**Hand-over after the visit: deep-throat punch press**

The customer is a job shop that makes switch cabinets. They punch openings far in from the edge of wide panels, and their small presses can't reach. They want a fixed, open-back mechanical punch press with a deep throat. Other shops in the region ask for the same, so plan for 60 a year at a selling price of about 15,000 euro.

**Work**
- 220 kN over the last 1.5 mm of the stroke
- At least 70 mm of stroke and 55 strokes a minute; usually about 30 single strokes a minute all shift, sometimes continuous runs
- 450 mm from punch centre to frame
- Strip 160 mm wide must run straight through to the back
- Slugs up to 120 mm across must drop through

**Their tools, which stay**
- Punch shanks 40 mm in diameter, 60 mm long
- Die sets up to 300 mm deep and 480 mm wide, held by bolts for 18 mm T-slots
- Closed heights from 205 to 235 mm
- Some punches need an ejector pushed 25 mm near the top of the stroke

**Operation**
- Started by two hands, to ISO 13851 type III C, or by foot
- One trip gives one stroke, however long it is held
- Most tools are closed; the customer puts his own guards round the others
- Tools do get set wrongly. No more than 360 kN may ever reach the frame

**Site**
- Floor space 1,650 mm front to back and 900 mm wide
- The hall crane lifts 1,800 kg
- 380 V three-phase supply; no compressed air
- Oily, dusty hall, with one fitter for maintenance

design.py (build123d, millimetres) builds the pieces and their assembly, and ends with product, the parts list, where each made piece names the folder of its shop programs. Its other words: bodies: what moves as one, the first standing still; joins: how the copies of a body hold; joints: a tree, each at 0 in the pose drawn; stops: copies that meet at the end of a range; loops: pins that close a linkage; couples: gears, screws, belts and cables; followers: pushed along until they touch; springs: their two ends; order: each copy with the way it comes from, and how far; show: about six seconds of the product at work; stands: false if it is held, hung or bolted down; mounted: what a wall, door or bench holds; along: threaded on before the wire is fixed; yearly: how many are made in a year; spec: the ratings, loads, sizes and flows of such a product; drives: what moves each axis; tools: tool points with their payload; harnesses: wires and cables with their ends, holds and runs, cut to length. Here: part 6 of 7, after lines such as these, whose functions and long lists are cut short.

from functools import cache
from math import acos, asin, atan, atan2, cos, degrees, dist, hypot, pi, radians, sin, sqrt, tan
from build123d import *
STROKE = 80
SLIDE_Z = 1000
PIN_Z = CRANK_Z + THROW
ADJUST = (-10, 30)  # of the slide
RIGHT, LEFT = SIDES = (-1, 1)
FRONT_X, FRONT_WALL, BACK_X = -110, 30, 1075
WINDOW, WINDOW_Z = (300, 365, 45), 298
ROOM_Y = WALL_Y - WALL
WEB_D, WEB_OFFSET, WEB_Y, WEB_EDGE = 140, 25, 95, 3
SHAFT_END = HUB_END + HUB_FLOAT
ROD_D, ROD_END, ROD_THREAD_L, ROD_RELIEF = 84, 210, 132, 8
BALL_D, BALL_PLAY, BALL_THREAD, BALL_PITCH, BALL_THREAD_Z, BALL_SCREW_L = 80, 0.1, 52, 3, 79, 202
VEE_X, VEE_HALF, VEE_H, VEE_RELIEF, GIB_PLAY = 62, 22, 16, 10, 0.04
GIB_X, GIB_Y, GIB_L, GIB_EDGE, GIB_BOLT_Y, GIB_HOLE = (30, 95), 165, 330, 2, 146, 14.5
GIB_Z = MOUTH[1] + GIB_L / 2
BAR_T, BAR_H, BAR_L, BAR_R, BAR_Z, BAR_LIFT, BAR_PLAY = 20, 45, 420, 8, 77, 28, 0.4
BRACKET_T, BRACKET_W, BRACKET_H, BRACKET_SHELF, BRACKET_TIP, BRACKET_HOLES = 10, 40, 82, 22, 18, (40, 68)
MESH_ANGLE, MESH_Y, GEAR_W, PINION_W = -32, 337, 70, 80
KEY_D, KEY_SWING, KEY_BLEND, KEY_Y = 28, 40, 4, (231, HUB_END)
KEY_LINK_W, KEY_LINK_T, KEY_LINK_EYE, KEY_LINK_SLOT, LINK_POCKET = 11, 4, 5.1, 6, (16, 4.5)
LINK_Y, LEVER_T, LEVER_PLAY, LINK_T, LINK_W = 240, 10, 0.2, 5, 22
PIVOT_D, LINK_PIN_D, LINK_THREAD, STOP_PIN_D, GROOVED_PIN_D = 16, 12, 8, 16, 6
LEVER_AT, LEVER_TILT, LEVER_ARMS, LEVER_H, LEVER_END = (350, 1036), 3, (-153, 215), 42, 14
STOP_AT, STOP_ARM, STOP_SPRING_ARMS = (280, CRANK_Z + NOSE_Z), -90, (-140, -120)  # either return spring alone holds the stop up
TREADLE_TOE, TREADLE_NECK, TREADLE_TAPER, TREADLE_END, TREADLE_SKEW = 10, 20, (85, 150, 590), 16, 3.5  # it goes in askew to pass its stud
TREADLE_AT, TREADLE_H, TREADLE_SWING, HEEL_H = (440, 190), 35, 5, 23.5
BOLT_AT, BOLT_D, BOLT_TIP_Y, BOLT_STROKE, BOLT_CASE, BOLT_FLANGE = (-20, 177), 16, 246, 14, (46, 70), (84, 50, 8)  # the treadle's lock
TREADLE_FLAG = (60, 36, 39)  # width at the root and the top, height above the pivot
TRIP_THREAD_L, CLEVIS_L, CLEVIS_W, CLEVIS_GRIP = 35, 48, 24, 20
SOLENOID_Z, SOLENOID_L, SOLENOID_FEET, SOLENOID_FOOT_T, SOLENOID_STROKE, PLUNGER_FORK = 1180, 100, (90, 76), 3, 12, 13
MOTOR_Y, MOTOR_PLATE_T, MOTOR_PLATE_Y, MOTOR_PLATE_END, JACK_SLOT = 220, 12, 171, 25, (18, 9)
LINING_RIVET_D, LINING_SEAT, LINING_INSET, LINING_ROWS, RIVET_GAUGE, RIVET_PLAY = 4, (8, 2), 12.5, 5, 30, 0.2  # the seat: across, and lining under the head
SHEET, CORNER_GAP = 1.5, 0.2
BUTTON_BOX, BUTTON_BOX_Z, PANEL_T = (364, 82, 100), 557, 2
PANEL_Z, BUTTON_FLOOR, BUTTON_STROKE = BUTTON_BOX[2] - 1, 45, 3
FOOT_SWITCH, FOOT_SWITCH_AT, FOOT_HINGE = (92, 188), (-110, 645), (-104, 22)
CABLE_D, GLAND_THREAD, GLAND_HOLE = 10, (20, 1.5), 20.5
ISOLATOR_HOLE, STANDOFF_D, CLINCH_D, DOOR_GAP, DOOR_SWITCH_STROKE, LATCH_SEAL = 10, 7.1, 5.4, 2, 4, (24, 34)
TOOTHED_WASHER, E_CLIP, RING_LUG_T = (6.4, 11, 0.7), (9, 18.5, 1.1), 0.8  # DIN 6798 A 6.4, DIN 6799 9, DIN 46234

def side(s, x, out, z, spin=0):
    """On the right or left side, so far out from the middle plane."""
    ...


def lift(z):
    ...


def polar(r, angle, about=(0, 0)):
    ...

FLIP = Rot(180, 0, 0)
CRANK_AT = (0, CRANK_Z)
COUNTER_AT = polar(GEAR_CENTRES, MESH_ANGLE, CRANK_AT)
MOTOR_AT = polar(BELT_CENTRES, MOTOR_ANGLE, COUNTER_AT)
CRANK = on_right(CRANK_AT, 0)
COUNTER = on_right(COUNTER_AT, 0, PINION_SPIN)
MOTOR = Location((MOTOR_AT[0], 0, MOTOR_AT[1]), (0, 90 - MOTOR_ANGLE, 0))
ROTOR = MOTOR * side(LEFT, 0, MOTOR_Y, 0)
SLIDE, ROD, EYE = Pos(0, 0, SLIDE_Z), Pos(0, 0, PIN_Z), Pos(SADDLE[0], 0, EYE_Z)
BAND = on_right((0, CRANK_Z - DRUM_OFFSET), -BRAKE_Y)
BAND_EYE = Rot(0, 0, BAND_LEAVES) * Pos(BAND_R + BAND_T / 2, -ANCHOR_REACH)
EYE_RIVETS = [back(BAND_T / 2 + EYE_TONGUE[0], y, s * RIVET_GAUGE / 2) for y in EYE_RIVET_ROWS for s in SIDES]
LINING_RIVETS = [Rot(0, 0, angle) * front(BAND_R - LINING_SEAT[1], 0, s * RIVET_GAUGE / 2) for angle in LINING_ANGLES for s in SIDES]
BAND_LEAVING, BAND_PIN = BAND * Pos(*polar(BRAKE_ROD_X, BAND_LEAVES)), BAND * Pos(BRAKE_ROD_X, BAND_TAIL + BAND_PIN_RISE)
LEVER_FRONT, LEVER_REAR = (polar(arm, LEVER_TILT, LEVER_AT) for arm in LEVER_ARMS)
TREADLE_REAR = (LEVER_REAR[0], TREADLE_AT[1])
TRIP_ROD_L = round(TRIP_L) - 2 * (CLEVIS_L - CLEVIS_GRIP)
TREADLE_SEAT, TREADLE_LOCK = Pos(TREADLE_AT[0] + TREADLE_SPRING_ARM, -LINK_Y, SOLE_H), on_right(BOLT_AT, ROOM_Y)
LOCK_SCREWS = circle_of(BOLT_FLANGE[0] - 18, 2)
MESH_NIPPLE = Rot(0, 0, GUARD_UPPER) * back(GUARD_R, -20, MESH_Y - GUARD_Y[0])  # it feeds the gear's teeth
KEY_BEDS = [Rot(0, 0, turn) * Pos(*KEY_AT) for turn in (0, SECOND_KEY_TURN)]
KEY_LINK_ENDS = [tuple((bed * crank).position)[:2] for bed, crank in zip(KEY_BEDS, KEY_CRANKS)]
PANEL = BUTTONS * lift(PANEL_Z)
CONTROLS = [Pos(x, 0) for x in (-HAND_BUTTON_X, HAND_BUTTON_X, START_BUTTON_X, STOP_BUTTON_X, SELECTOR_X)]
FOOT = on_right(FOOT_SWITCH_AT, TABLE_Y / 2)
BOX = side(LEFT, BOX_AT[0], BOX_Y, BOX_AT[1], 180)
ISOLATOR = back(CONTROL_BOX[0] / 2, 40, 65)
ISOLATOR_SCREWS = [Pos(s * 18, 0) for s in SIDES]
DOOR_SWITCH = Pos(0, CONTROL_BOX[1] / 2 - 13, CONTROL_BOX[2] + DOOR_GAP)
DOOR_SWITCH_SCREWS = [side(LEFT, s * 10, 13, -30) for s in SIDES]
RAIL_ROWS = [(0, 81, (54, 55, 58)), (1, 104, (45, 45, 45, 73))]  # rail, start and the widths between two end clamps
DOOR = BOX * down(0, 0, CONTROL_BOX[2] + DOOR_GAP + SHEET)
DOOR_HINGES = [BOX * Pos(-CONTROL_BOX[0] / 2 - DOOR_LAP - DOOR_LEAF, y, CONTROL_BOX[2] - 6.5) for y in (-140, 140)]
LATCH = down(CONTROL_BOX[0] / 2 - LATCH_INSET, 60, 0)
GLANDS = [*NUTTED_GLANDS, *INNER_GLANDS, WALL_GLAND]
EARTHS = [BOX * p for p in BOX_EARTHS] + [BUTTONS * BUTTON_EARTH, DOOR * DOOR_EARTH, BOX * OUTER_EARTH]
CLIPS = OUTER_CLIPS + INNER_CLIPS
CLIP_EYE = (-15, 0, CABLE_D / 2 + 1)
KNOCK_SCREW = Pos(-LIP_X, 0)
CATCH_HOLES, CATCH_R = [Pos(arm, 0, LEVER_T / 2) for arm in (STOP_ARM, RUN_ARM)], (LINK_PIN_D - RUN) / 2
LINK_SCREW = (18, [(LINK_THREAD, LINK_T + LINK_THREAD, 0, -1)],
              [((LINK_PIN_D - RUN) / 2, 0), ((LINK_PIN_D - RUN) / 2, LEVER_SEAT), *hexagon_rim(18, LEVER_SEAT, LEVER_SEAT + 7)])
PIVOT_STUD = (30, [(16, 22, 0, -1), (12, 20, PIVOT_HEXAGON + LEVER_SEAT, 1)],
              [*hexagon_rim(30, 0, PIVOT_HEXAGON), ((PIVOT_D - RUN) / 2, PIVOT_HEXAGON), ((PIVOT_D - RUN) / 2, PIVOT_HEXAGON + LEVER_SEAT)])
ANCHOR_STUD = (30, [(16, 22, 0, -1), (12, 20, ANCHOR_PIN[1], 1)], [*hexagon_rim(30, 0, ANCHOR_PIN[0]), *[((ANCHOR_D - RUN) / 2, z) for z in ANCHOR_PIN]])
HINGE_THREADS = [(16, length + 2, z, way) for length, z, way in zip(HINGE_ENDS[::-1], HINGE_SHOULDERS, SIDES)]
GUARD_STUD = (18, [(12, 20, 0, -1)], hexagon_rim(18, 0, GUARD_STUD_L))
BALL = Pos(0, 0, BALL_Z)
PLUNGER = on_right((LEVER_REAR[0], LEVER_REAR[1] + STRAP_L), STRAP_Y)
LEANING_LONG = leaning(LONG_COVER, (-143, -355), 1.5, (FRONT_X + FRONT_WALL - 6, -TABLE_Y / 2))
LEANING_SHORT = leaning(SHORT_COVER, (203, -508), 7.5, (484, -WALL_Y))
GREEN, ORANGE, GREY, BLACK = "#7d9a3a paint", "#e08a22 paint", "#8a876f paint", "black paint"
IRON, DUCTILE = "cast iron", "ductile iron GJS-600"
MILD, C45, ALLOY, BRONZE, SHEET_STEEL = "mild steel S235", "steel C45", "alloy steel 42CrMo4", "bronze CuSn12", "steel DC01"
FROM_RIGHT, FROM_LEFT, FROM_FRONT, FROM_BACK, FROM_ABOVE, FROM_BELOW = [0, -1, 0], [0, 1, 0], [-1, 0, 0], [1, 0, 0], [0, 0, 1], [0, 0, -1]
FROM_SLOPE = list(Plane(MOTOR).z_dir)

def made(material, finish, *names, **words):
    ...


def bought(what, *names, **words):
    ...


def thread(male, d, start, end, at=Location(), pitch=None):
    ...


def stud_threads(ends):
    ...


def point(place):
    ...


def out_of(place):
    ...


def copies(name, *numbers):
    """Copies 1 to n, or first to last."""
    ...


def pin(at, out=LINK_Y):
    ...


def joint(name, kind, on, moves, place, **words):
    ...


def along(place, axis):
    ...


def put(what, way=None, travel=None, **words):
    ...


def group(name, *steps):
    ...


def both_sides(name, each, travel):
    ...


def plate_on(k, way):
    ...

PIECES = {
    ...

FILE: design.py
    **made(DUCTILE, GREEN, "Connecting rod", threads=[thread(False, BALL_THREAD, -ROD_END, ROD_THREAD_L - ROD_END, pitch=BALL_PITCH)]),
    **made(DUCTILE, ORANGE, "Main gear"),
    **made(IRON, ORANGE, "Flywheel"),
    **made(IRON, IRON, "Gib", "Overload disc", "Brake drum", "Motor pulley"),
    **made(ALLOY, "steel", "Crankshaft", "Countershaft", "Pinion", "Rotating key", "Key tail", "Second key", "Drive sleeve", "Inner collar", "Outer collar"),
    **made(ALLOY, "steel", "Ball screw", threads=[thread(True, BALL_THREAD, BALL_THREAD_Z, BALL_SCREW_L, pitch=BALL_PITCH)]),
    **made(DUCTILE, IRON, "Ball seat"),
    **made(C45, "steel", "Ball ring", "Retaining plate"),
    **made(C45, "blackened steel", "Shank clamp", "Knockout bar", "Key link", "End plate"),
    **made(BRONZE, "bronze", "Main bush", "Rod shell", "Wheel bush", "Lock pad"),
    **made(MILD, GREEN, "Knockout bracket", threads=[thread(False, 16, 0, -BRACKET_SHELF, KNOCK_SCREW)]),
    **made(MILD, GREEN, "Side lever", "Stop link", "Treadle", "Solenoid strap", "Brake post", "Band shoe", "Band eye", "Band lug", "Motor plate", "Knuckle", "Guard lug",
        "Pedal hood"),
    **made(MILD, "#4d4a30 paint", "Pedal"),
    **made(MILD, GREEN, "Trip rod", threads=[thread(True, 12, 0, TRIP_THREAD_L), thread(True, 12, TRIP_ROD_L - TRIP_THREAD_L, TRIP_ROD_L)]),
    **made(C45, "blackened steel", "Clutch stop", threads=[thread(False, LINK_THREAD, 0, -LEVER_T, p) for p in CATCH_HOLES]),
    **made(C45, "blackened steel", "Link screw", threads=stud_threads(LINK_SCREW[1])),
    **made(C45, "blackened steel", "Pivot stud", threads=stud_threads(PIVOT_STUD[1])),
    **made(C45, "blackened steel", "Brake anchor", threads=stud_threads(ANCHOR_STUD[1])),
    **made(C45, GREEN, "Hinge shaft", threads=stud_threads(HINGE_THREADS)),
    **made(MILD, GREEN, "Guard stud", threads=stud_threads(GUARD_STUD[1])),
    **made("spring steel", "blackened steel", "Key spring", "Second spring", "Return spring", "Treadle spring", "Brake spring", "Brake band"),
    **made(SHEET_STEEL, GREEN, "Gear guard face", "Gear guard rim", "Gear guard back", "Guard hoop", "Belt guard face", "Belt guard rim", "Belt guard back",
        "Hub guard", "Crank hood", "Clutch shield", "Long cover", "Short cover", "Control box", "Control door", "Latch keeper"),
    **made(SHEET_STEEL, GREY, "Button box"),
    **made(SHEET_STEEL, BLACK, "Button panel", "Button shield"),
    **made("galvanised steel DX51D", "zinc steel", "Mounting plate"),
    **made("aluminium 5052-H32", BLACK, "Rating plate"),
    **made("aluminium 5052-H32", "aluminium", "Slide plate"),
    **made(MILD, GREEN, "Grease block"),
    **made("copper", "copper", "Grease pipe"),

    **bought("ISO4762 M6x35", "Grease block screw"),
    **bought("ISO4762 M8x16", "Button box screw", "Control box screw"),
    **bought("ISO4762 M10x25", "Bracket screw", "Post screw", finish="blackened steel"),
    **bought("ISO4762 M10x40", "Ring screw", finish="blackened steel"),
    **bought("ISO4762 M12x55", "Bolster screw", finish="blackened steel"),
    **bought("ISO4762 M16x70", "Rod cap screw", finish="blackened steel"),
    **bought("ISO10642 M10x30", "Housing screw"),
    **bought("ISO4017 M6x12", "Frame earth bolt"),
    **bought("ISO4017 M10x16", "Guard back bolt"),
    **bought("ISO4017 M10x20", "Guard bolt", finish=GREEN),
    **bought("ISO4762 M8x25", "Hub cap bolt", finish=GREEN),
    **bought("ISO4017 M10x25", "Motor bolt"),
    **bought("ISO4017 M10x30", "Bearing cap bolt", "End bolt"),
    **bought("ISO4017 M10x45", "Lock screw", finish="blackened steel"),
    **bought("ISO4017 M10x65", "Gib setting screw", finish=GREEN),
    **bought("ISO4017 M12x90", "Gib bolt", finish="blackened steel"),
    **bought("ISO4017 M12x120", "Disc bolt", finish="blackened steel"),
    **bought("ISO4017 M16x35", "Retaining bolt"),
    **bought("ISO4017 M16x110", "Jack screw"),
    **bought("ISO4026 M6x6", "Cap plug"),
    **bought("ISO4026 M6x12", "Pulley screw"),
    **bought("ISO7045 M3x6", "Rating plate screw", "Slide plate screw"),
    **bought("ISO7045 M4x6", "Panel screw", "Rail screw"),
    **bought("ISO7045 M4x8", "Mounting screw"),
    **bought("ISO7045 M4x10", "Isolator screw", "Door switch screw"),
    **bought("ISO7045 M6x12", "Solenoid screw", "Pedal hood screw", "Hood screw", "Shield screw", "Hatch screw", "Hanging screw", "Clip screw"),
    **bought("ISO7045 M6x30", "Treadle lock screw", finish=GREEN),
    **bought("ROD M12x230", "Brake rod"),
    **bought("ROD M16x130", "Clamp stud", "Spring guide", finish="blackened steel"),
    **bought("ROD M16x150", "Jack stud"),
    **bought("shoulder screw ISO 7379 8x40, M6", "Seat screw", material="steel", finish="blackened steel", threads=[thread(True, 6, 0, -11)]),
    **bought("square-head set screw DIN 479 M16x120", "Shank screw", "Knockout screw", material="steel", finish="blackened steel", threads=[thread(True, 16, 0, -120)]),
    **bought("ISO4032 M6", "Earth nut"),
    **bought("ISO4032 M8", "Link nut"),
    **bought("ISO7040 M12", "Pivot nut", "Anchor nut", finish=GREEN),
    **bought("ISO4032 M16", "Clamp nut", "Jack nut", "Spring nut", finish="blackened steel"),
    **bought("ISO4032 M16", "Hinge nut", finish=GREEN),
    **bought("ISO4035 M6", "Nipple nut"),
    **bought("ISO4035 M10", "Gib jam nut", finish=GREEN),
    **bought("ISO4035 M12", "Clevis nut", "Brake jam nut", finish=GREEN),
    **bought("ISO4035 M16", "Knockout nut", "Spring jam nut", finish="blackened steel"),
    **bought("ISO4035 M16", "Thin hinge nut", finish=GREEN),
    **bought("ISO7089 M12", "Gib washer", "Catch washer", finish="blackened steel"),
    **bought("ISO7089 M12", "Pivot washer", finish=GREEN),
    **bought("wrapped plain bearing bush ISO 3547 20 x 23 x 25, bronze lined with PTFE", "Eye bush", material="phosphor bronze", finish="bronze"),
    **bought("ISO7089 M16", "Jack washer", "Spring seat"),
    **bought("ISO7089 M16", "Hinge washer", finish=GREEN),
    **bought("toothed lock washer DIN 6798 A 6.4", "Earth washer", "Frame earth washer", material="spring steel", finish="zinc steel"),
    **bought("wide washer ISO 7093 8", "Button box washer", "Control box washer", material="steel", finish="zinc steel"),
    **bought("wide washer ISO 7093 12", "Knob washer", "Anchor washer", material="steel", finish="blackened steel"),
    **bought("spring lock washer DIN 7980 8", "Hub cap washer", material="spring steel", finish=GREEN),
    **bought("spring lock washer DIN 7980 10", "Ring washer", "Bracket washer", "Post washer", material="spring steel", finish="blackened steel"),
    **bought("spring lock washer DIN 7980 16", "Rod cap washer", material="spring steel", finish="blackened steel"),
    **bought("spring lock washer DIN 127 B 6", "Solenoid washer", material="spring steel", finish="zinc steel"),
    **bought("spring lock washer DIN 127 B 10", "End washer", "Bearing cap washer", "Motor washer", "Guard washer", "Guard back washer", "Lock washer",
        material="spring steel", finish="zinc steel"),
    **bought("spring lock washer DIN 127 B 12", "Disc bolt washer", material="spring steel", finish="blackened steel"),
    **bought("spring lock washer DIN 127 B 16", "Retaining washer", material="spring steel", finish="zinc steel"),
    **bought("grooved pin with neck DIN 1469 C 6x24", "Tail pin", "Lever spring pin", material="steel"),
    **bought("grooved pin with neck DIN 1469 C 6x32", "Collar pin", material="steel"),
    **bought("grooved pin with neck DIN 1469 C 6x40", "Frame spring pin", material="steel"),
    **bought("grooved pin ISO 8742 6x40", "Knockout pin", material="steel"),
    **bought("hardened dowel pin ISO 8734 16 m6 x 80", "Rest pin", material="steel"),
    **bought("spring pin ISO 8752 5x24", "Cross pin", material="spring steel", finish="blackened steel"),
    **bought("spring pin ISO 8752 6x16", "Plate pin", material="spring steel", finish="blackened steel"),
    **bought("spring pin ISO 8752 6x20", "Plunger pin", material="spring steel", finish="blackened steel"),
    **bought("spring pin ISO 8752 8x12", "Shell pin", material="spring steel", finish="blackened steel"),
    **bought("spring pin ISO 8752 8x36", "Bush pin", material="spring steel", finish="blackened steel"),
    **bought("ISO2338 5x14", "Key pin"),
    **bought("ISO2338 8x20", "Rod dowel"),
    **bought("RIVET 5x6", "Shoe rivet"),
    **bought("RIVET 5x9", "Eye rivet"),
    **bought("lining rivet DIN 7338 B 4x6", "Lining rivet", material="brass", finish="brass", set=True),
    **bought("DIN6799 9", "Clevis clip"),
    **bought("STANDOFF M4x10", "Standoff"),
    **bought("CLINCH M4", "Panel nut", "Rail nut"),
    **bought("STUD M6x12", "Earth stud"),
    **bought("BEARING 6214", "Bearing inner ring", "Bearing outer ring"),
    **bought("parallel key DIN 6885 A 8x7x50", "Motor key", material="steel"),
    **bought("parallel key DIN 6885 A 18x11x63", "Countershaft key", material="steel"),
    # These three are cut from key steel, shorter than the standard's lengths
    **bought("parallel key DIN 6885 A 18x11x25", "Collar key", material="steel"),
    **bought("parallel key DIN 6885 A 18x11x45", "Drum key", material="steel"),
    **bought("parallel key DIN 6885 A 32x18x70", "Sleeve key", material="steel"),
    **bought("grease nipple DIN 71412 A M6", "Main nipple", "Rod nipple", "Gib nipple", "Bearing nipple", "Mesh nipple", material="steel", finish="zinc steel",
        threads=[thread(True, 6, 0, -5.5)]),
    **bought("straight cutting-ring fitting DIN 2353 LL 4, M6 taper", "Pipe fitting", material="steel", finish="zinc steel", threads=[thread(True, 6, 0, -6)]),
    **bought("grease nipple DIN 71412 A M10x1", "Hub nipple", material="steel", finish="zinc steel", threads=[thread(True, 10, 0, -5.5, pitch=1)]),
    **bought("eye bolt DIN 580 M24, 1800 kg", "Lifting eye", material="steel", finish=GREEN, threads=[thread(True, 24, 0, -36)]),
    **bought("clevis DIN 71752 G 12x24", "Clevis", material="steel", finish=GREEN, threads=[thread(False, 12, 0, -24, side(RIGHT, 0, CLEVIS_L, 0))]),
    **bought("grooved clevis pin 12x28", "Lower clevis pin", material="steel", finish=GREEN),
    **bought("grooved clevis pin 12x33", "Upper clevis pin", material="steel", finish=GREEN),
    **bought("star knob DIN 6336 63 M12", "Brake knob", material="bakelite", finish="black plastic", grams=90, threads=[thread(False, 12, 0, 40)]),
    **bought("woven brake lining 50 x 6, bonded with phenolic resin", "Brake lining", material="bakelite", finish="#5a4a3a plastic", grams=160),
    **bought("radial lip seal 70x85x8", "Lip seal", material="rubber NBR", finish="black rubber", grams=30),
    **bought("radial lip seal 80x100x10", "Inner seal", material="rubber NBR", finish="black rubber", grams=50),
    **bought("V-belt SPA 2120", "V-belt", material="rubber CR", finish="black rubber", grams=250),
    **bought("induction motor IEC 100L B3, 4 poles, 380 V 2.2 kW", "Motor case", material=IRON, finish="#5f7480 paint", grams=32000),
    **bought("induction motor IEC 100L B3, 4 poles, 380 V 2.2 kW", "Motor shaft", material="steel", finish="steel"),
    **bought("pull solenoid 24 V DC 150 W, 200 N, stroke 12, with suppressor", "Solenoid", material="steel", finish=BLACK, grams=2700),
    **bought("pull solenoid 24 V DC 150 W, 200 N, stroke 12, with suppressor", "Solenoid plunger", material="steel", finish="zinc steel", grams=200),
    **bought("spring-applied solenoid bolt 16, 24 V DC 20 W, stroke 14, with hand release knob", "Treadle lock", material="steel", finish=BLACK, grams=900,
        threads=[thread(False, 6, 0, -BOLT_FLANGE[2], p) for p in LOCK_SCREWS]),
    **bought("spring-applied solenoid bolt 16, 24 V DC 20 W, stroke 14, with hand release knob", "Treadle lock bolt", material="steel", finish="zinc steel", grams=210),
    **bought("hooded foot switch 250 V 10 A", "Foot switch", material="aluminium", finish="#85807c paint", grams=450),
    **bought("hooded foot switch 250 V 10 A", "Foot switch pedal", material="aluminium", finish="#85807c paint", grams=120),
    **bought("hooded foot switch 250 V 10 A", "Foot switch hood", material="aluminium", finish="#f08a30 paint", grams=220),
    **bought("hooded foot switch 250 V 10 A", "Foot switch sleeve", material="rubber", finish="black rubber", grams=3),
    **bought("push button 22 mm green, 24 V", "Hand button bezel", material="zinc", finish="chrome", grams=25),
    **bought("push button 22 mm green, 24 V", "Hand button", material="PC", finish="#4fa878 plastic", grams=4),
    **bought("push button 22 mm black, 24 V", "Start button bezel", material="zinc", finish="chrome", grams=25),
    **bought("push button 22 mm black, 24 V", "Start button", material="PC", finish="black plastic", grams=4),
    **bought("emergency stop button 22 mm, latching, 24 V", "Emergency stop bezel", material="zinc", finish="chrome", grams=25),
    **bought("emergency stop button 22 mm, latching, 24 V", "Emergency stop", material="PC", finish="#e0452f plastic", grams=12),
    **bought("selector switch 22 mm, two positions, 24 V", "Selector bezel", material="zinc", finish="chrome", grams=25),
    **bought("selector switch 22 mm, two positions, 24 V", "Selector", material="PC", finish="black plastic", grams=6),
    **bought("contact block with mounting clip, 22 mm, one make and one break, 24 V 6 A", "Contact block", material="PA6", finish="dark grey plastic", grams=30),
    **bought("cable gland M20x1.5", "Cable gland", material="PA6", finish="black plastic", grams=12, threads=[thread(True, 20, 0, -9, pitch=1.5)]),
    **bought("lock nut M20x1.5", "Gland nut", material="brass", finish="nickel", grams=6, threads=[thread(False, 20, 0, 4, pitch=1.5)]),
    **bought("P-clip 10", "Cable clip", material="steel", finish="zinc steel", grams=6),
    **bought("DIN rail 35 x 7.5, 250 long", "DIN rail", material="steel", finish="zinc steel"),
    **bought("slotted wiring duct 25 x 40", "Wiring duct", material="PVC", finish="grey plastic", grams=25),
    **bought("circuit breaker, three poles, 400 V D10 A", "Circuit breaker", material="PA6", finish="white plastic", grams=350),
    **bought("two-hand safety relay type III C with foot input and timed pulse, 24 V DC, two semiconductor outputs 2 A, feedback input", "Safety relay",
        material="PA6", finish="yellow plastic", grams=350),
    **bought("regulated power supply 380 V to 24 V DC 10 A, with earth terminal, outputs fused 2 A and 8 A", "Power supply", material="aluminium",
        finish="dark grey plastic", grams=950),
    **bought("contactor 400 V 9 A, coil 24 V DC, with thermal relay 4 to 6 A", "Motor starter", material="PA6", finish="light grey plastic", grams=500),
    **bought("contactor 20 A at 24 V DC (DC-5), with mirror contact, coil 24 V DC 4 W with suppressor", "Solenoid contactor", material="PA6",
        finish="light grey plastic", grams=310),
    **bought("rail terminals 2.5 mm2, fourteen ways", "Terminal strip", material="PA6", finish="grey plastic", grams=130),
    **bought("screw end clamp for rail 35", "End clamp", material="PA6", finish="grey plastic", grams=10),
    **bought("lockable main switch, three poles, 400 V 20 A", "Isolator", material="PA6", finish="black plastic", grams=130,
        threads=[thread(False, 4, -SHEET, -12, p) for p in ISOLATOR_SCREWS]),
    **bought("lockable main switch, three poles, 400 V 20 A", "Isolator handle", material="PA6", finish="red plastic", grams=25),
    **bought("plunger door interlock switch 250 V 6 A", "Door switch", material="PA6", finish="red plastic", grams=45,
        threads=[thread(False, 4, -SHEET, -12, p) for p in DOOR_SWITCH_SCREWS]),
    **bought("plunger door interlock switch 250 V 6 A", "Door switch plunger", material="PA6", finish="black plastic", grams=2),
    **bought("self-adhesive foam strip 6 x 3", "Door gasket", material="foam", finish="black rubber", grams=6),

    **bought("self-adhesive foam ring 24 x 34 x 3", "Fastener seal", material="foam", finish="black rubber", grams=1),
    **bought("weld-on lift-off hinge 50, pin half", "Hinge pin leaf", material=MILD, finish=GREEN),
    **bought("weld-on lift-off hinge 50, socket half", "Hinge door leaf", material=MILD, finish=GREEN),
    **bought("slotted quarter-turn fastener 8 with cross pin", "Door fastener", material="steel", finish="zinc steel"),
    **bought("weld-on cam receptacle for quarter-turn fastener 8", "Fastener receptacle", material=MILD, finish=GREEN),
}

BODIES = {
    "frame": ["Frame-1"],
    "crank": ["Crankshaft-1", "Inner collar-1", "Outer collar-1", *copies("Collar key", 2), *copies("Collar pin", 2), "Key spring-1", "Retaining plate-1",
              "Second spring-1", "Plate pin-1", "Retaining washer-1", "Retaining bolt-1", "Brake drum-1", "Drum key-1", "End plate-1", *copies("End washer", 2),
              *copies("End bolt", 2)],
    "main gear": ["Main gear-1", *copies("Wheel bush", 2), "Drive sleeve-1", "Sleeve key-1", "Hub cap-1", *copies("Hub cap washer", 3), *copies("Hub cap bolt", 3),
                  "Hub nipple-1"],
    "rotating key": ["Rotating key-1", "Key tail-1", "Cross pin-1", "Tail pin-1", "Key pin-1"],
    "key link": ["Key link-1"],
    "second key": ["Second key-1", "Tail pin-2", "Key pin-2"],
    "brake band": ["Brake band-1", "Band shoe-1", *copies("Shoe rivet", 4), "Band lug-1", "Brake lining-1", *copies("Lining rivet", 2 * LINING_ROWS)],
    "band eye": ["Band eye-1", *copies("Eye bush", 2), *copies("Eye rivet", 4)],
    "brake rod": ["Brake rod-1", "Clevis-3", "Clevis nut-3", "Lower clevis pin-2", "Clevis clip-3", "Knob washer-1", "Brake jam nut-1", "Brake knob-1"],
    "countershaft": ["Countershaft-1", "Pinion-1", "Flywheel-1", *copies("Countershaft key", 2), *copies("Bearing inner ring", 2),
                     *copies("End plate", 2, 3), *copies("End washer", 3, 6), *copies("End bolt", 3, 6)],
    "rotor": ["Motor shaft-1", "Motor key-1", "Motor pulley-1", "Pulley screw-1"],
    "rod": ["Connecting rod-1", "Rod cap-1", *copies("Rod shell", 2), *copies("Rod cap washer", 4), *copies("Rod cap screw", 4), *copies("Rod dowel", 2), "Shell pin-1",
            "Rod nipple-1", "Lock pad-1", "Lock plate-1", *copies("Lock washer", 2), *copies("Lock screw", 2)],
    "ball screw": ["Ball screw-1"],
    "slide": ["Slide-1", "Overload disc-1", "Ball seat-1", "Ball ring-1", *copies("Ring washer", 4), *copies("Ring screw", 4), "Shank clamp-1",
              *copies("Clamp stud", 2), *copies("Clamp nut", 2), "Shank screw-1", "Slide plate-1", *copies("Slide plate screw", 4), "Seat screw-1",
              "Disc bolt washer-1", "Disc bolt-1"],
    "knockout bar": ["Knockout bar-1", *copies("Knockout pin", 2)],
    "lock bolt": ["Treadle lock bolt-1"],
    "treadle": ["Treadle-1", "Pedal-1"],
    "trip rod": ["Trip rod-1", *copies("Clevis", 2), *copies("Clevis nut", 2), "Lower clevis pin-1", "Upper clevis pin-1", *copies("Clevis clip", 2)],
    "side lever": ["Side lever-1"],
    "stop link": ["Stop link-1", "Link screw-1", "Link nut-1", "Lever spring pin-3"],
    "clutch stop": ["Clutch stop-1", "Link screw-2", *copies("Catch washer", 2), *copies("Lever spring pin", 2)],
    "plunger": ["Solenoid plunger-1", "Plunger pin-1", "Solenoid strap-1"],
    "foot pedal": ["Foot switch pedal-1"],
    "left button": ["Hand button-1"],
    "right button": ["Hand button-2"],
    "start button": ["Start button-1"],
    "stop button": ["Emergency stop-1"],
    "selector": ["Selector-1"],
    "isolator": ["Isolator handle-1"],
    "door": ["Control door-1", "Door gasket-1", "Fastener seal-1", *copies("Hinge door leaf", 2), "Earth stud-7", "Earth washer-7", "Earth nut-7"],
    "latch": ["Door fastener-1"],
    "door switch": ["Door switch plunger-1"],
    "long cover": ["Long cover-1"],
    "short cover": ["Short cover-1"],
}

UNLOCKED = {"treadle lock": BOLT_STROKE}
TRIPPED = {**UNLOCKED, "treadle": TREADLE_SWING}
JOINTS = [
    joint("key", "hinge", "crank", "rotating key", along(CRANK * KEY_BEDS[0] * lift(MESH_Y), FROM_RIGHT), range=[0, KEY_SWING], after=TRIPPED),
    joint("crank", "hinge", "frame", "crank", pin(CRANK_AT, 0), after={**TRIPPED, "key": KEY_SWING}),
    joint("main gear", "hinge", "frame", "main gear", pin(CRANK_AT, MESH_Y)),
    joint("flywheel", "hinge", "frame", "countershaft", pin(COUNTER_AT, 0)),
    joint("motor", "hinge", "frame", "rotor", pin(MOTOR_AT, -MOTOR_Y)),
    joint("key link", "hinge", "rotating key", "key link", along(CRANK * Pos(*KEY_LINK_ENDS[0], SHAFT_END + KEY_LINK_T / 2), FROM_RIGHT)),
    joint("second key", "hinge", "crank", "second key", along(CRANK * KEY_BEDS[1] * lift(MESH_Y), FROM_RIGHT)),
    joint("brake band", "hinge", "crank", "brake band", along(BAND, FROM_RIGHT)),
    joint("band eye", "hinge", "brake band", "band eye", along(BAND_LEAVING, FROM_RIGHT), range=[-6, 0.5], flexes="Brake band-1"),
    joint("brake rod", "hinge", "brake band", "brake rod", along(BAND_PIN, FROM_RIGHT)),
    joint("crank pin", "hinge", "crank", "rod", pin((0, PIN_Z), 0)),
    joint("die height", "screw", "rod", "ball screw", along(BALL, FROM_ABOVE), pitch=BALL_PITCH, range=[360 * mm / BALL_PITCH for mm in ADJUST],
        holds_by=["Lock pad-1", "Ball screw-1"]),
    joint("slide", "slide", "frame", "slide", along(Pos(VEE_X, 0, GIB_Z), FROM_ABOVE), range=[ADJUST[0] - STROKE, ADJUST[1]]),
    joint("knockout", "slide", "slide", "knockout bar", along(SLIDE * lift(BAR_Z), FROM_ABOVE), range=[0, BAR_LIFT], holds_by="load"),
    joint("treadle lock", "slide", "frame", "lock bolt", along(TREADLE_LOCK, FROM_LEFT), range=[0, BOLT_STROKE]),
    joint("treadle", "hinge", "frame", "treadle", pin(TREADLE_AT), range=[0, TREADLE_SWING], after=UNLOCKED),
    joint("trip rod", "hinge", "treadle", "trip rod", pin(TREADLE_REAR)),  # on the floor of its slot, off which the solenoid lifts it
    joint("side lever", "hinge", "frame", "side lever", pin(LEVER_AT)),
    joint("stop link", "hinge", "side lever", "stop link", pin(LEVER_FRONT), range=[-5.5, 0]),
    joint("clutch stop", "hinge", "frame", "clutch stop", pin(STOP_AT), range=[0, 5]),
    joint("solenoid", "slide", "frame", "plunger", along(PLUNGER, FROM_ABOVE), range=[0, SOLENOID_STROKE]),
    joint("foot switch", "hinge", "frame", "foot pedal", along(FOOT * Pos(0, *FOOT_HINGE), FROM_FRONT), range=[0, 7],
        holds_by=["Foot switch-1", "Foot switch pedal-1"]),  # its own spring returns the pedal
    *[joint(n, "slide", "frame", n, along(PANEL * p, FROM_BACK), range=[0, BUTTON_STROKE])
      for n, p in zip(("left button", "right button", "start button", "stop button"), CONTROLS)],
    joint("selector", "hinge", "frame", "selector", along(PANEL * CONTROLS[4], FROM_BACK), range=[0, 90], holds_by=["Selector bezel-1", "Selector-1"]),
    joint("isolator", "hinge", "frame", "isolator", along(BOX * ISOLATOR, FROM_FRONT), range=[0, 90], holds_by=["Isolator-1", "Isolator handle-1"]),
    joint("door", "hinge", "frame", "door", along(DOOR_HINGES[0], FROM_BELOW), range=[0, 205], after={"latch": 90}, holds_by="hand"),
    joint("latch", "hinge", "door", "latch", along(DOOR * LATCH, FROM_LEFT), holds_by=["Door fastener-1", "Fastener receptacle-1"]),
    joint("door switch", "slide", "frame", "door switch", along(BOX * DOOR_SWITCH, FROM_LEFT), range=[0, DOOR_SWITCH_STROKE], after={"latch": 90, "door": 90}),
    joint("short cover", "slide", "frame", "short cover", along(LEANING_SHORT, FROM_RIGHT), range=[0, 300], loose=True),
    joint("long cover", "slide", "frame", "long cover", along(LEANING_LONG, FROM_BACK), range=[0, 100], loose=True),
]

JOINS = [
    *[[f"{a}-{k}", f"{b}-{k}", "press"] for a, b in (("Main bush", "Bearing housing"), ("Bush pin", "Bearing housing"), ("Lip seal", "Bearing cap")) for k in (1, 2)],
    *[[c, "Main gear-1", "press"] for c in (*copies("Wheel bush", 2), "Drive sleeve-1")],
    *[[c, "Countershaft-1", "press"] for c in copies("Bearing inner ring", 2)],
    *[[c, "Connecting rod-1", "press"] for c in copies("Rod dowel", 2)], ["Shell pin-1", "Rod cap-1", "press"],
    *[[c, "Knockout bar-1", "press"] for c in copies("Knockout pin", 2)],
    *[[c, "Frame-1", "press"] for c in (*copies("Frame spring pin", 3), "Rest pin-1", *copies("Inner seal", 2))],
    *[[c, "Control box-1", "press"] for c in (*copies("Standoff", 4), *copies("Earth stud", 5), "Earth stud-8")],
    ["Earth stud-6", "Button box-1", "press"], ["Earth stud-7", "Control door-1", "press"],
    *[[c, "Button panel-1", "press"] for c in copies("Panel nut", 4)], *[[c, "Mounting plate-1", "press"] for c in copies("Rail nut", 6)],
    ["Cross pin-1", "Rotating key-1", "press"], ["Plate pin-1", "Outer collar-1", "press"],
    ["Tail pin-1", "Key tail-1", "press"], ["Key pin-1", "Rotating key-1", "press"], *[[c, "Second key-1", "press"] for c in ("Tail pin-2", "Key pin-2")],
    *[[c, "Inner collar-1", "press"] for c in copies("Collar pin", 2)], *[[c, "Clutch stop-1", "press"] for c in copies("Lever spring pin", 2)],
    *[[c, "Band eye-1", "press"] for c in copies("Eye bush", 2)],
    ["Lever spring pin-3", "Stop link-1", "press"], ["Plunger pin-1", "Solenoid plunger-1", "press"],
    # MAG fillets; the guards' corner seams are stitched
    ["Pedal-1", "Treadle-1", "weld"], ["Band lug-1", "Band shoe-1", "weld"],
    *[[c, "Button panel-1", "weld"] for c in copies("Button shield", 2)], ["Hub guard-1", "Gear guard face-1", "weld"],
    ["Gear guard face-1", "Gear guard rim-1", "weld"], ["Belt guard face-1", "Belt guard rim-1", "weld"],
    ["Guard hoop-1", "Gear guard back-1", "weld"], ["Guard hoop-2", "Gear guard face-1", "weld"],
    *[[c, "Gear guard rim-1", "weld"] for c in copies("Guard lug", 3)],
    *[[c, "Belt guard rim-1", "weld"] for c in copies("Guard lug", 4, 6)],
    *[[c, "Motor plate-1", "weld"] for c in copies("Knuckle", 2)],
    *[[c, "Control box-1", "weld"] for c in (*copies("Hinge pin leaf", 2), "Latch keeper-1")],
    *[[c, "Control door-1", "weld"] for c in copies("Hinge door leaf", 2)], ["Fastener receptacle-1", "Latch keeper-1", "weld"],
    *[[c, "Grease pipe-1", "crimp"] for c in copies("Pipe fitting", 2)],  # the nut closes the cutting ring on the pipe
    ["Brake lining-1", "Brake band-1", "glue"], *[[c, "Brake band-1", "stake"] for c in copies("Lining rivet", 2 * LINING_ROWS)],
    *[[c, "Control door-1", "glue"] for c in ("Door gasket-1", "Fastener seal-1")],
    *[[c, b, "clamp"] for c, b in zip(copies("Contact block", 5), (*copies("Hand button bezel", 2), "Start button bezel-1", "Emergency stop bezel-1", "Selector bezel-1"))],
    *[[c, "DIN rail-1", "snap"] for c in ("Circuit breaker-1", "Safety relay-1", "Power supply-1")],
    *[[c, "DIN rail-2", "snap"] for c in ("Motor starter-1", *copies("Solenoid contactor", 2), "Terminal strip-1")],
    *[[c, f"DIN rail-{RAIL_ROWS[k // 2][0] + 1}", "clamp"] for k, c in enumerate(copies("End clamp", 4))],
]

# Threads without a lock washer, stiff nut or jam nut get thread locker
ORDER = [
    put("Frame-1"),
    put("Lifting eye-1", FROM_ABOVE, 200),
    put([*copies("Frame spring pin", 3), "Rest pin-1"], FROM_RIGHT, 60),

    # Crankshaft
    put("Crankshaft-1", path=[[0, 0, -WEB_OFFSET], [0, 620, 0]]),
    group("right housing", put("Bearing housing-1"), put("Main bush-1", FROM_LEFT, 130), put("Bush pin-1", FROM_FRONT, 50)), put("@right housing", FROM_RIGHT, 300),
    group("left housing", put("Bearing housing-2"), put("Main bush-2", FROM_RIGHT, 130), put("Bush pin-2", FROM_FRONT, 50)), put("@left housing", FROM_LEFT, 220),
    *both_sides("Housing screw", 4, 40),
    put(copies("Main nipple", 2), FROM_FRONT, 20),

    # Slide and rod
    group("slide",
          put("Slide-1"), put("Ball seat-1", FROM_ABOVE, 200), put("Seat screw-1", FROM_FRONT, 60), put("Ball screw-1", FROM_ABOVE, 200),
          put("Ball ring-1", FROM_ABOVE, 220), *[put(copies(n, 4), FROM_ABOVE, 160) for n in ("Ring washer", "Ring screw")], put("Connecting rod-1", FROM_ABOVE, 120),
          *[put(what, FROM_FRONT, 60) for what in ("Lock pad-1", "Lock plate-1", copies("Lock washer", 2), copies("Lock screw", 2))],
          put(copies("Rod dowel", 2), FROM_ABOVE, 20), put("Rod shell-2", FROM_ABOVE, 70), put(copies("Clamp stud", 2), FROM_FRONT, 130),
          put("Shank clamp-1", FROM_FRONT, 130), put(copies("Clamp nut", 2), FROM_FRONT, 30), put("Shank screw-1", FROM_FRONT, 90),
          put("Overload disc-1", FROM_FRONT, 150), put("Disc bolt washer-1", FROM_LEFT, 20), put("Disc bolt-1", FROM_LEFT, 130),
          put("Slide plate-1", FROM_FRONT, 20), put(copies("Slide plate screw", 4), FROM_FRONT, 20)),
    put("@slide", path=[[0, 0, -90], [-350, 0, 0]]),
    group("rod cap", put("Rod cap-1"), put("Shell pin-1", FROM_BELOW, 70), put("Rod shell-1", FROM_BELOW, 70), put("Rod nipple-1", FROM_ABOVE, 20),
          put(copies("Rod cap washer", 4), FROM_ABOVE, 40)),
    put("@rod cap", path=[[0, 0, 50], [-250, 0, 0]]),
    put(copies("Rod cap screw", 4), path=[[0, 0, 100], [-250, 0, 0]]),
    put(copies("Gib", 2), path=[[0, 0, SLIDE_Z - GIB_Z - GIB_L / 2 - 3], [-300, 0, 0]]),
    put(copies("Gib washer", 8), FROM_FRONT, 200), put(copies("Gib bolt", 8), FROM_FRONT, 250), put(copies("Gib nipple", 2), FROM_FRONT, 200),
    *[step for k in range(1, 7) for step in (group(f"gib screw {k}", put(f"Gib setting screw-{k}"), put(f"Gib jam nut-{k}", FROM_LEFT if k < 4 else FROM_RIGHT, 70)),
                                             put(f"@gib screw {k}", FROM_RIGHT if k < 4 else FROM_LEFT, 70))],
    put(copies("Knockout bracket", 2), FROM_FRONT, 200), *[put(copies(n, 4), FROM_FRONT, 200) for n in ("Bracket washer", "Bracket screw")],
    put("Knockout bar-1", FROM_RIGHT, 450), put(copies("Knockout pin", 2), FROM_FRONT, 150),
    *[step for k in (1, 2) for step in (group(f"knockout screw {k}", put(f"Knockout screw-{k}"), put(f"Knockout nut-{k}", FROM_BELOW, 130)),
                                        put(f"@knockout screw {k}", path=[[0, 0, 45], [-200, 0, 0]]))],

    # Countershaft
    *both_sides("Inner seal", 1, 60),
    group("countershaft", put("Countershaft-1"), put(["Bearing inner ring-1", "Bearing outer ring-1"], FROM_RIGHT, 160)),
    put("@countershaft", FROM_RIGHT, 600),
    put(["Bearing inner ring-2", "Bearing outer ring-2"], FROM_LEFT, 160),
    group("right cap", put("Bearing cap-1"), put("Lip seal-1", FROM_LEFT, 30), put("Cap plug-1", FROM_BACK, 20)), put("@right cap", FROM_RIGHT, 130),
    group("left cap", put("Bearing cap-2"), put("Lip seal-2", FROM_RIGHT, 30), put("Pipe fitting-1", FROM_BACK, 20)), put("@left cap", FROM_LEFT, 130),
    *both_sides("Bearing cap washer", 4, 40), *both_sides("Bearing cap bolt", 4, 40), put("Bearing nipple-1", FROM_BACK, 20),
    group("grease block", put("Grease block-1"), put("Pipe fitting-2", FROM_ABOVE, 20), put("Bearing nipple-2", FROM_LEFT, 20)),
    put("Grease pipe-1", path=[[15, 0, 0], [0, 60, 0]]), put("@grease block", path=[[0, 0, -15], [0, 60, 0]]), put(copies("Grease block screw", 2), FROM_LEFT, 50),

    # Clutch and trip linkage
    group("key", put("Rotating key-1"), put("Key tail-1", FROM_LEFT, 20), put("Cross pin-1", FROM_BACK, 30), put("Tail pin-1", FROM_LEFT, 20), put("Key pin-1", FROM_RIGHT, 20)),
    group("second key", put("Second key-1"), put("Tail pin-2", FROM_LEFT, 20), put("Key pin-2", FROM_RIGHT, 20)),
    put("@key", FROM_RIGHT, 170), put("@second key", FROM_RIGHT, 170),
    put("Collar key-1", FROM_ABOVE, 20),
    group("inner collar", put("Inner collar-1"), put(copies("Collar pin", 2), FROM_LEFT, 30)), put("@inner collar", FROM_RIGHT, 180),
    put("Key spring-1", FROM_BELOW, 80), put("Second spring-1", FROM_BACK, 60),
    put(copies("Pivot stud", 3), FROM_RIGHT, 40),
    group("clutch stop", put("Clutch stop-1"), put(copies("Lever spring pin", 2), FROM_LEFT, 20)), put("@clutch stop", FROM_RIGHT, 60),
    *[put(c, path=[[20, 0, 20], [0, -60, 0]]) for c in copies("Return spring", 2)], put("Catch washer-1", FROM_RIGHT, 20),
    group("levers", put("Stop link-1"), put("Side lever-1", FROM_RIGHT, 20), put("Lever spring pin-3", FROM_LEFT, 20),
          put("Link screw-1", FROM_RIGHT, 30), put("Link nut-1", FROM_LEFT, 20)),
    put("@levers", FROM_RIGHT, 60), put("Catch washer-2", FROM_RIGHT, 20), put("Link screw-2", FROM_RIGHT, 30),
    put("Spring guide-1", FROM_ABOVE, 40), *[put(c, FROM_ABOVE, 80) for c in ("Spring jam nut-1", "Spring nut-1", "Spring seat-1", "Treadle spring-1")],
    group("treadle", put("Treadle-1"), put("Pedal-1", FROM_ABOVE, 20)),
    # With the nuts run down to the sole, the treadle swings in over the free spring; they are then run up and locked
    put("@treadle", path=[[0, 0, TREADLE_H / 2 - TREADLE_FLAG[2] - 2], [*polar(720, 180 - TREADLE_SKEW), 0]],
        turn={"at": [FRONT_X + FRONT_WALL / 2, -LINK_Y, 0], "axis": FROM_BELOW, "angle": TREADLE_SKEW}),
    put(copies("Pivot washer", 3), FROM_RIGHT, 30), put(copies("Pivot nut", 3), FROM_RIGHT, 30),
    put("Return spring-3", path=[[-20, 0, -20], [0, -60, 0]]),
    group("trip rod", put("Trip rod-1"), *[put(f"{n}-{k}", way, 30) for n in ("Clevis nut", "Clevis") for k, way in ((1, FROM_BELOW), (2, FROM_ABOVE))]),
    put("@trip rod", FROM_BACK, 60),
    group("solenoid", put(["Solenoid-1", "Solenoid plunger-1"]), put("Solenoid strap-1", FROM_BELOW, 40), put("Plunger pin-1", FROM_RIGHT, 30)),
    put("@solenoid", FROM_RIGHT, 80), *[put(copies(n, 4), FROM_RIGHT, 80) for n in ("Solenoid washer", "Solenoid screw")],
    put(["Lower clevis pin-1", "Upper clevis pin-1"], FROM_RIGHT, 50), put("Clevis clip-1", FROM_BACK, 30), put("Clevis clip-2", FROM_FRONT, 30),

    # Gears
    put([*copies("Guard stud", 3), *copies("Guard stud", 7, 8)], FROM_RIGHT, 60),
    group("guard back", put("Gear guard back-1"), put("Guard hoop-1", FROM_RIGHT, 20)),
    put("@guard back", FROM_RIGHT, 140), *[put(copies(n, 2), FROM_RIGHT, 60) for n in ("Guard back washer", "Guard back bolt")],
    group("main gear", put("Drive sleeve-1"), put("Sleeve key-1", FROM_ABOVE, 20), put("Main gear-1", FROM_LEFT, 120), put("Wheel bush-1", FROM_LEFT, 40),
        put("Wheel bush-2", FROM_RIGHT, 40)),
    # The helical gears go onto their shafts together, in mesh
    group("gears", put("@main gear"), put("Pinion-1", list(Plane(CRANK * Rot(0, 0, MESH_ANGLE)).x_dir), 40)),
    put("Countershaft key-1", list(Plane(COUNTER).y_dir), 15), put("@gears", FROM_RIGHT, 140), *plate_on(2, FROM_RIGHT),
    put("Outer collar-1", FROM_RIGHT, 40), put("Collar key-2", FROM_RIGHT, 40), put("Plate pin-1", FROM_RIGHT, 20), put("Key link-1", FROM_RIGHT, 20),
    put("Retaining plate-1", FROM_RIGHT, 20), put("Retaining washer-1", FROM_RIGHT, 20), put("Retaining bolt-1", FROM_RIGHT, 40),
    put("Hub cap-1", FROM_RIGHT, 40), *[put(copies(n, 3), FROM_RIGHT, 40) for n in ("Hub cap washer", "Hub cap bolt")], put("Hub nipple-1", FROM_RIGHT, 20),

    # Brake
    put("Drum key-1", FROM_ABOVE, 20), put("Brake drum-1", FROM_LEFT, 70), *plate_on(1, FROM_LEFT),
    put("Brake anchor-1", FROM_LEFT, 40), put("Brake post-1", FROM_LEFT, 40), *[put(copies(n, 2), FROM_LEFT, 60) for n in ("Post washer", "Post screw")],
    group("brake rod", put("Brake rod-1"), put("Clevis nut-3", FROM_BELOW, 30), put("Clevis-3", FROM_BELOW, 30)),
    group("band shoe", put("Band shoe-1"), put("Band lug-1", FROM_BACK, 40)),
    group("band", put("Brake band-1"), put("@band shoe", FROM_BACK, 30), put(copies("Shoe rivet", 4), FROM_BACK, 30), put("Brake lining-1", FROM_LEFT, 60),
          *[put(copies("Lining rivet", 2 * k + 1, 2 * k + 2), out_of(BAND * p), 15) for k, p in enumerate(LINING_RIVETS[::2])],
          *[put(what, out_of(BAND * BAND_EYE * EYE_RIVETS[0]), 20) for what in ("Band eye-1", copies("Eye rivet", 4))],
          put("Eye bush-1", FROM_LEFT, 30), put("Eye bush-2", FROM_RIGHT, 30),
          put("@brake rod", FROM_ABOVE, 40), put("Lower clevis pin-2", FROM_RIGHT, 40), put("Clevis clip-3", FROM_BACK, 30)),
    put("@band", FROM_LEFT, 90),
    put("Anchor washer-1", FROM_LEFT, 30), put("Anchor nut-1", FROM_LEFT, 30),
    put("Brake spring-1", FROM_ABOVE, 100), put("Knob washer-1", FROM_ABOVE, 50), put("Brake jam nut-1", FROM_ABOVE, 50), put("Brake knob-1", FROM_ABOVE, 50),

    # Motor and flywheel
    put("Jack stud-1", FROM_SLOPE, 250), put("Jack nut-1", FROM_SLOPE, 250),
    group("motor", put("Motor plate-1"), put(copies("Knuckle", 2), [-v for v in FROM_SLOPE], 20), put(["Motor case-1", "Motor shaft-1"], FROM_SLOPE, 50),
          *[put(copies(n, k, k + 1), path=[list(Plane(MOTOR).z_dir * rise), list(Plane(MOTOR).x_dir * 100 * s)])
            for n, rise in (("Motor washer", 5), ("Motor bolt", 26)) for k, s in ((1, -1), (3, 1))]),
    put("@motor", FROM_SLOPE, 250), put("Hinge shaft-1", FROM_LEFT, 500), *both_sides("Hinge washer", 1, 70), put("Hinge nut-1", FROM_RIGHT, 70),
    put("Thin hinge nut-1", FROM_LEFT, 30),
    put("Belt guard back-1", FROM_LEFT, 120), put(copies("Guard stud", 4, 6), FROM_LEFT, 60),
    put("Countershaft key-2", list(Plane(COUNTER).y_dir), 15), put("Flywheel-1", FROM_LEFT, 100), *plate_on(3, FROM_LEFT),
    put("Motor key-1", list(Plane(ROTOR).y_dir), 15), put("Motor pulley-1", FROM_LEFT, 80),
    put("Pulley screw-1", path=[list(Plane(ROTOR).y_dir * 55), [0, 120, 0]]),
    put(copies("V-belt", 3), in_place="wound"),  # endless, laid on with the motor swung in
    *[put(what, FROM_SLOPE, 150) for what in ("Jack screw-1", "Jack washer-1", "Jack nut-2")],

    put("Bolster-1", path=[[0, 0, 20], [-400, 0, 0]]), put(copies("Bolster screw", 4), FROM_ABOVE, 80),

    # Electrics
    group("keeper", put("Latch keeper-1"), put("Fastener receptacle-1", FROM_RIGHT, 20)),
    group("control box",
          put("Control box-1"), put("@keeper", FROM_LEFT, 30), put(copies("Hinge pin leaf", 2), FROM_BACK, 30),
          put([*copies("Standoff", 4), *copies("Earth stud", 5)], FROM_RIGHT, 30), put(copies("Earth washer", 5), FROM_LEFT, 150), put(copies("Earth nut", 5), FROM_LEFT, 150),
          put("Earth stud-8", path=[[0, 0, 20], [0, 120, 0]]), put("Earth washer-8", FROM_BELOW, 20), put("Earth nut-8", FROM_BELOW, 20),
          put(copies("Cable gland", 2), FROM_BELOW, 20), put(copies("Gland nut", 2), path=[[0, 0, 15], [0, 100, 0]])),
    put("@control box", FROM_LEFT, 60), *[put(copies(n, 4), FROM_LEFT, 160) for n in ("Control box washer", "Control box screw")],
    put("Frame earth washer-1", FROM_LEFT, 20), put("Frame earth bolt-1", FROM_LEFT, 20),
    group("upper rail", put("DIN rail-1"), put(["Circuit breaker-1", "Power supply-1"], FROM_LEFT, 60), put("Safety relay-1", FROM_LEFT, 120),
          put("End clamp-1", FROM_FRONT, 30), put("End clamp-2", FROM_BACK, 30)),
    group("lower rail", put("DIN rail-2"), put(["Motor starter-1", "Solenoid contactor-2"], FROM_LEFT, 60),
          put(["Solenoid contactor-1", "Terminal strip-1"], FROM_LEFT, 120), put("End clamp-3", FROM_FRONT, 30), put("End clamp-4", FROM_BACK, 30)),
    group("mounting plate", put("Mounting plate-1"), put(copies("Rail nut", 6), FROM_RIGHT, 20), put("@upper rail", FROM_LEFT, 20), put("@lower rail", FROM_LEFT, 20),
          put("Wiring duct-1", FROM_LEFT, 100), put(copies("Rail screw", 6), FROM_LEFT, 100)),
    put("@mounting plate", FROM_LEFT, 150), put(copies("Mounting screw", 4), FROM_LEFT, 150),
    put(["Door switch-1", "Door switch plunger-1"], FROM_LEFT, 80), put(copies("Door switch screw", 2), FROM_ABOVE, 20),
    put("Isolator-1", FROM_LEFT, 120), put(copies("Isolator screw", 2), FROM_FRONT, 20), put("Isolator handle-1", FROM_FRONT, 40),
    group("button box", put("Button box-1"), put("Earth stud-6", FROM_BACK, 30), put("Earth washer-6", FROM_FRONT, 120), put("Earth nut-6", FROM_FRONT, 120),
          put("Cable gland-3", FROM_BELOW, 20), put("Gland nut-3", path=[[0, 0, 15], [-100, 0, 0]])),
    put("@button box", FROM_FRONT, 100), *[put(copies(n, 2), FROM_FRONT, 120) for n in ("Button box washer", "Button box screw")],
    put(copies("Cable gland", 4, 5), path=[[0, -ROOM_Y, 0], [300, 0, 0]]),
    *[put(f"Cable gland-{k}", path=[[20, 0, 0], [0, 0, WINDOW_Z - BUTTON_BOX_Z], [-150, 0, 0]]) for k in (6, 7)],
    put(["Treadle lock-1", "Treadle lock bolt-1"], path=[[0, ROOM_Y, 0], [-200, 0, 0]]), put(copies("Treadle lock screw", 2), FROM_RIGHT, 60),
    *[put(f"{n}-8", path=[[0, ROOM_Y, 0], [-200, 0, 0]]) for n in ("Cable clip", "Clip screw")],
    put("Cable gland-8", FROM_RIGHT, 30), put(copies("Cable clip", 3), FROM_LEFT, 30), put(copies("Clip screw", 3), FROM_LEFT, 30),
    *[put(copies(n, *k), path=[[0, -ROOM_Y, 0], [0, 0, drop], [800, 0, 0]]) for n in ("Cable clip", "Clip screw") for k, drop in (((4, 5), -50), ((6, 7), -200))],
    put("Hanging screw-1", FROM_RIGHT, 20),
    put(["Foot switch-1", "Foot switch pedal-1", "Foot switch hood-1", "Foot switch sleeve-1"], path=[[0, 0, 11], [0, -60, 0]]),
    group("button panel", put("Button panel-1"), put(copies("Button shield", 2), FROM_FRONT, 20), *both_sides("Panel nut", 2, 20),
          *[put([f"{n} bezel-{k}", f"{n}-{k}"], FROM_FRONT, 60) for n, k in (("Hand button", 1), ("Hand button", 2), ("Start button", 1), ("Emergency stop", 1),
              ("Selector", 1))],
          put(copies("Contact block", 5), FROM_BACK, 30)),
    put("@button panel", FROM_FRONT, 60), *[put(copies("Panel screw", *k), way, 20) for k, way in (((1, 2), FROM_LEFT), ((3, 4), FROM_RIGHT))],
    group("door",
          put("Control door-1"), put(copies("Hinge door leaf", 2), FROM_BACK, 30),
          put("Earth stud-7", FROM_LEFT, 30), put("Earth washer-7", FROM_RIGHT, 30), put("Earth nut-7", FROM_RIGHT, 30), put("Door gasket-1", FROM_RIGHT, 40),
          put("Fastener seal-1", FROM_LEFT, 20)),
    put("@door", path=[[0, 0, 20], [100, 0, 0]], turn={**along(DOOR_HINGES[0], FROM_BELOW), "angle": 90}),
    put("Door fastener-1", FROM_LEFT, 30, turn={**along(DOOR * LATCH, FROM_LEFT), "angle": 90}),

    # Guards and covers
    group("gear guard", put("Gear guard rim-1"), put("Gear guard face-1", FROM_RIGHT, 20), put("Hub guard-1", FROM_RIGHT, 20), put("Guard hoop-2", FROM_LEFT, 160),
          put(copies("Guard lug", 3), FROM_LEFT, 130),
          put("Mesh nipple-1", out_of(CRANK * MESH_NIPPLE), 20), put("Nipple nut-1", out_of(CRANK * MESH_NIPPLE * FLIP), 20)),
    put("@gear guard", FROM_RIGHT, 170), *[put(copies(n, 3), FROM_RIGHT, 180) for n in ("Guard washer", "Guard bolt")],
    group("belt guard", put("Belt guard rim-1"), put("Belt guard face-1", FROM_LEFT, 20), put(copies("Guard lug", 4, 6), FROM_RIGHT, 60)),
    put("@belt guard", FROM_LEFT, 150), *[put(copies(n, 4, 6), FROM_LEFT, 110) for n in ("Guard washer", "Guard bolt")],
    put("Crank hood-1", FROM_FRONT, 60), put(copies("Hood screw", 4), FROM_FRONT, 70),
    put("Clutch shield-1", FROM_FRONT, 300), put(copies("Shield screw", 2), FROM_FRONT, 70),
    put("Pedal hood-1", FROM_FRONT, 160), put(copies("Pedal hood screw", 2), FROM_FRONT, 160),
    put("Rating plate-1", FROM_RIGHT, 20), put(copies("Rating plate screw", 4), FROM_RIGHT, 20),
    put(copies("Hatch screw", 8), FROM_BACK, 20),
    put("Long cover-1", FROM_RIGHT, 300), put("Short cover-1", FROM_RIGHT, 300),
]


def spot(place, *xyz):
    return point(place * Pos(*xyz))


def terminal(copy, place, at, out, pitch, row=FROM_BACK, by="ferrule"):
    return {"on": copy, "by": by, "at": spot(place, *at), "out": out, "row": row, "pitch": pitch}


def ring_lug(copy, seat, out):
    return {"on": copy, "by": "ring M6", "at": spot(seat, 0, 0, TOOTHED_WASHER[2]), "out": out, "row": out_of(seat)}


def earth(k, out):
    return ring_lug(f"Earth stud-{k}", EARTHS[k - 1] * lift(SHEET), out)


def in_gland(k):
    return {"by": f"Cable gland-{k}", "at": spot(GLANDS[k - 1], 0, 0, 9), "along": out_of(GLANDS[k - 1])}


def in_clip(k):
    return {"by": f"Cable clip-{k}", "at": spot(CLIPS[k - 1], *CLIP_EYE), "along": list(Plane(CLIPS[k - 1]).y_dir)}


def branch(place, at, way, **words):
    return {"at": spot(place, *at), "along": way, **words}


def dressed(*via, **words):
    return {"via": list(via), "dressed": True, **words}


def rubber_cable(kind, start, end, nets, colours, amps):
    return {"kind": f"{kind} cable", "d": CABLE_D, "from": start, "to": end,
            "cores": [[net, str(k), str(k), colour, 0 if net == "PE" else amps] for k, (net, colour) in enumerate(zip((*nets, "PE"), (*colours, "green-yellow")), 1)]}


def phases(nets, start, end):
    return [[net, f"{start}.{k}", f"{end}.{k}", POWER_WIRE, MOTOR_A] for k, net in enumerate(nets, 1)]


def contacts(k):
    return terminal(f"Contact block-{k}", PANEL * CONTROLS[k - 1], (0, 0, -42), FROM_BACK, 9, FROM_ABOVE)


POWER_WIRE, CONTROL_WIRE, EARTH_WIRE, PHASE_COLOURS = "1.5 mm2 black 600 V", "0.75 mm2 red", "1.5 mm2 green-yellow", ("brown", "black", "grey")
MAINS, SWITCHED, FUSED, WINDINGS = ("L1", "L2", "L3"), ("L11", "L12", "L13"), ("L21", "L22", "L23"), ("U", "V", "W")
MOTOR_A, SOLENOID_A, CONTROL_A, CONTACTOR_A = 5, 6.3, 1.5, 0.2
INPUTS = [f"{switch} {contact}" for switch in ("LEFT", "RIGHT", "FOOT") for contact in ("MAKE", "BREAK")]
DESK_NETS = ("24V", "READY", "RUN", *INPUTS, "0V")
DESK_PINS = ("stop.1", "stop.2", "start.2", *[f"{end}.{k}" for end in ("left", "right", "lead") for k in (2, 3)], "tail.2")
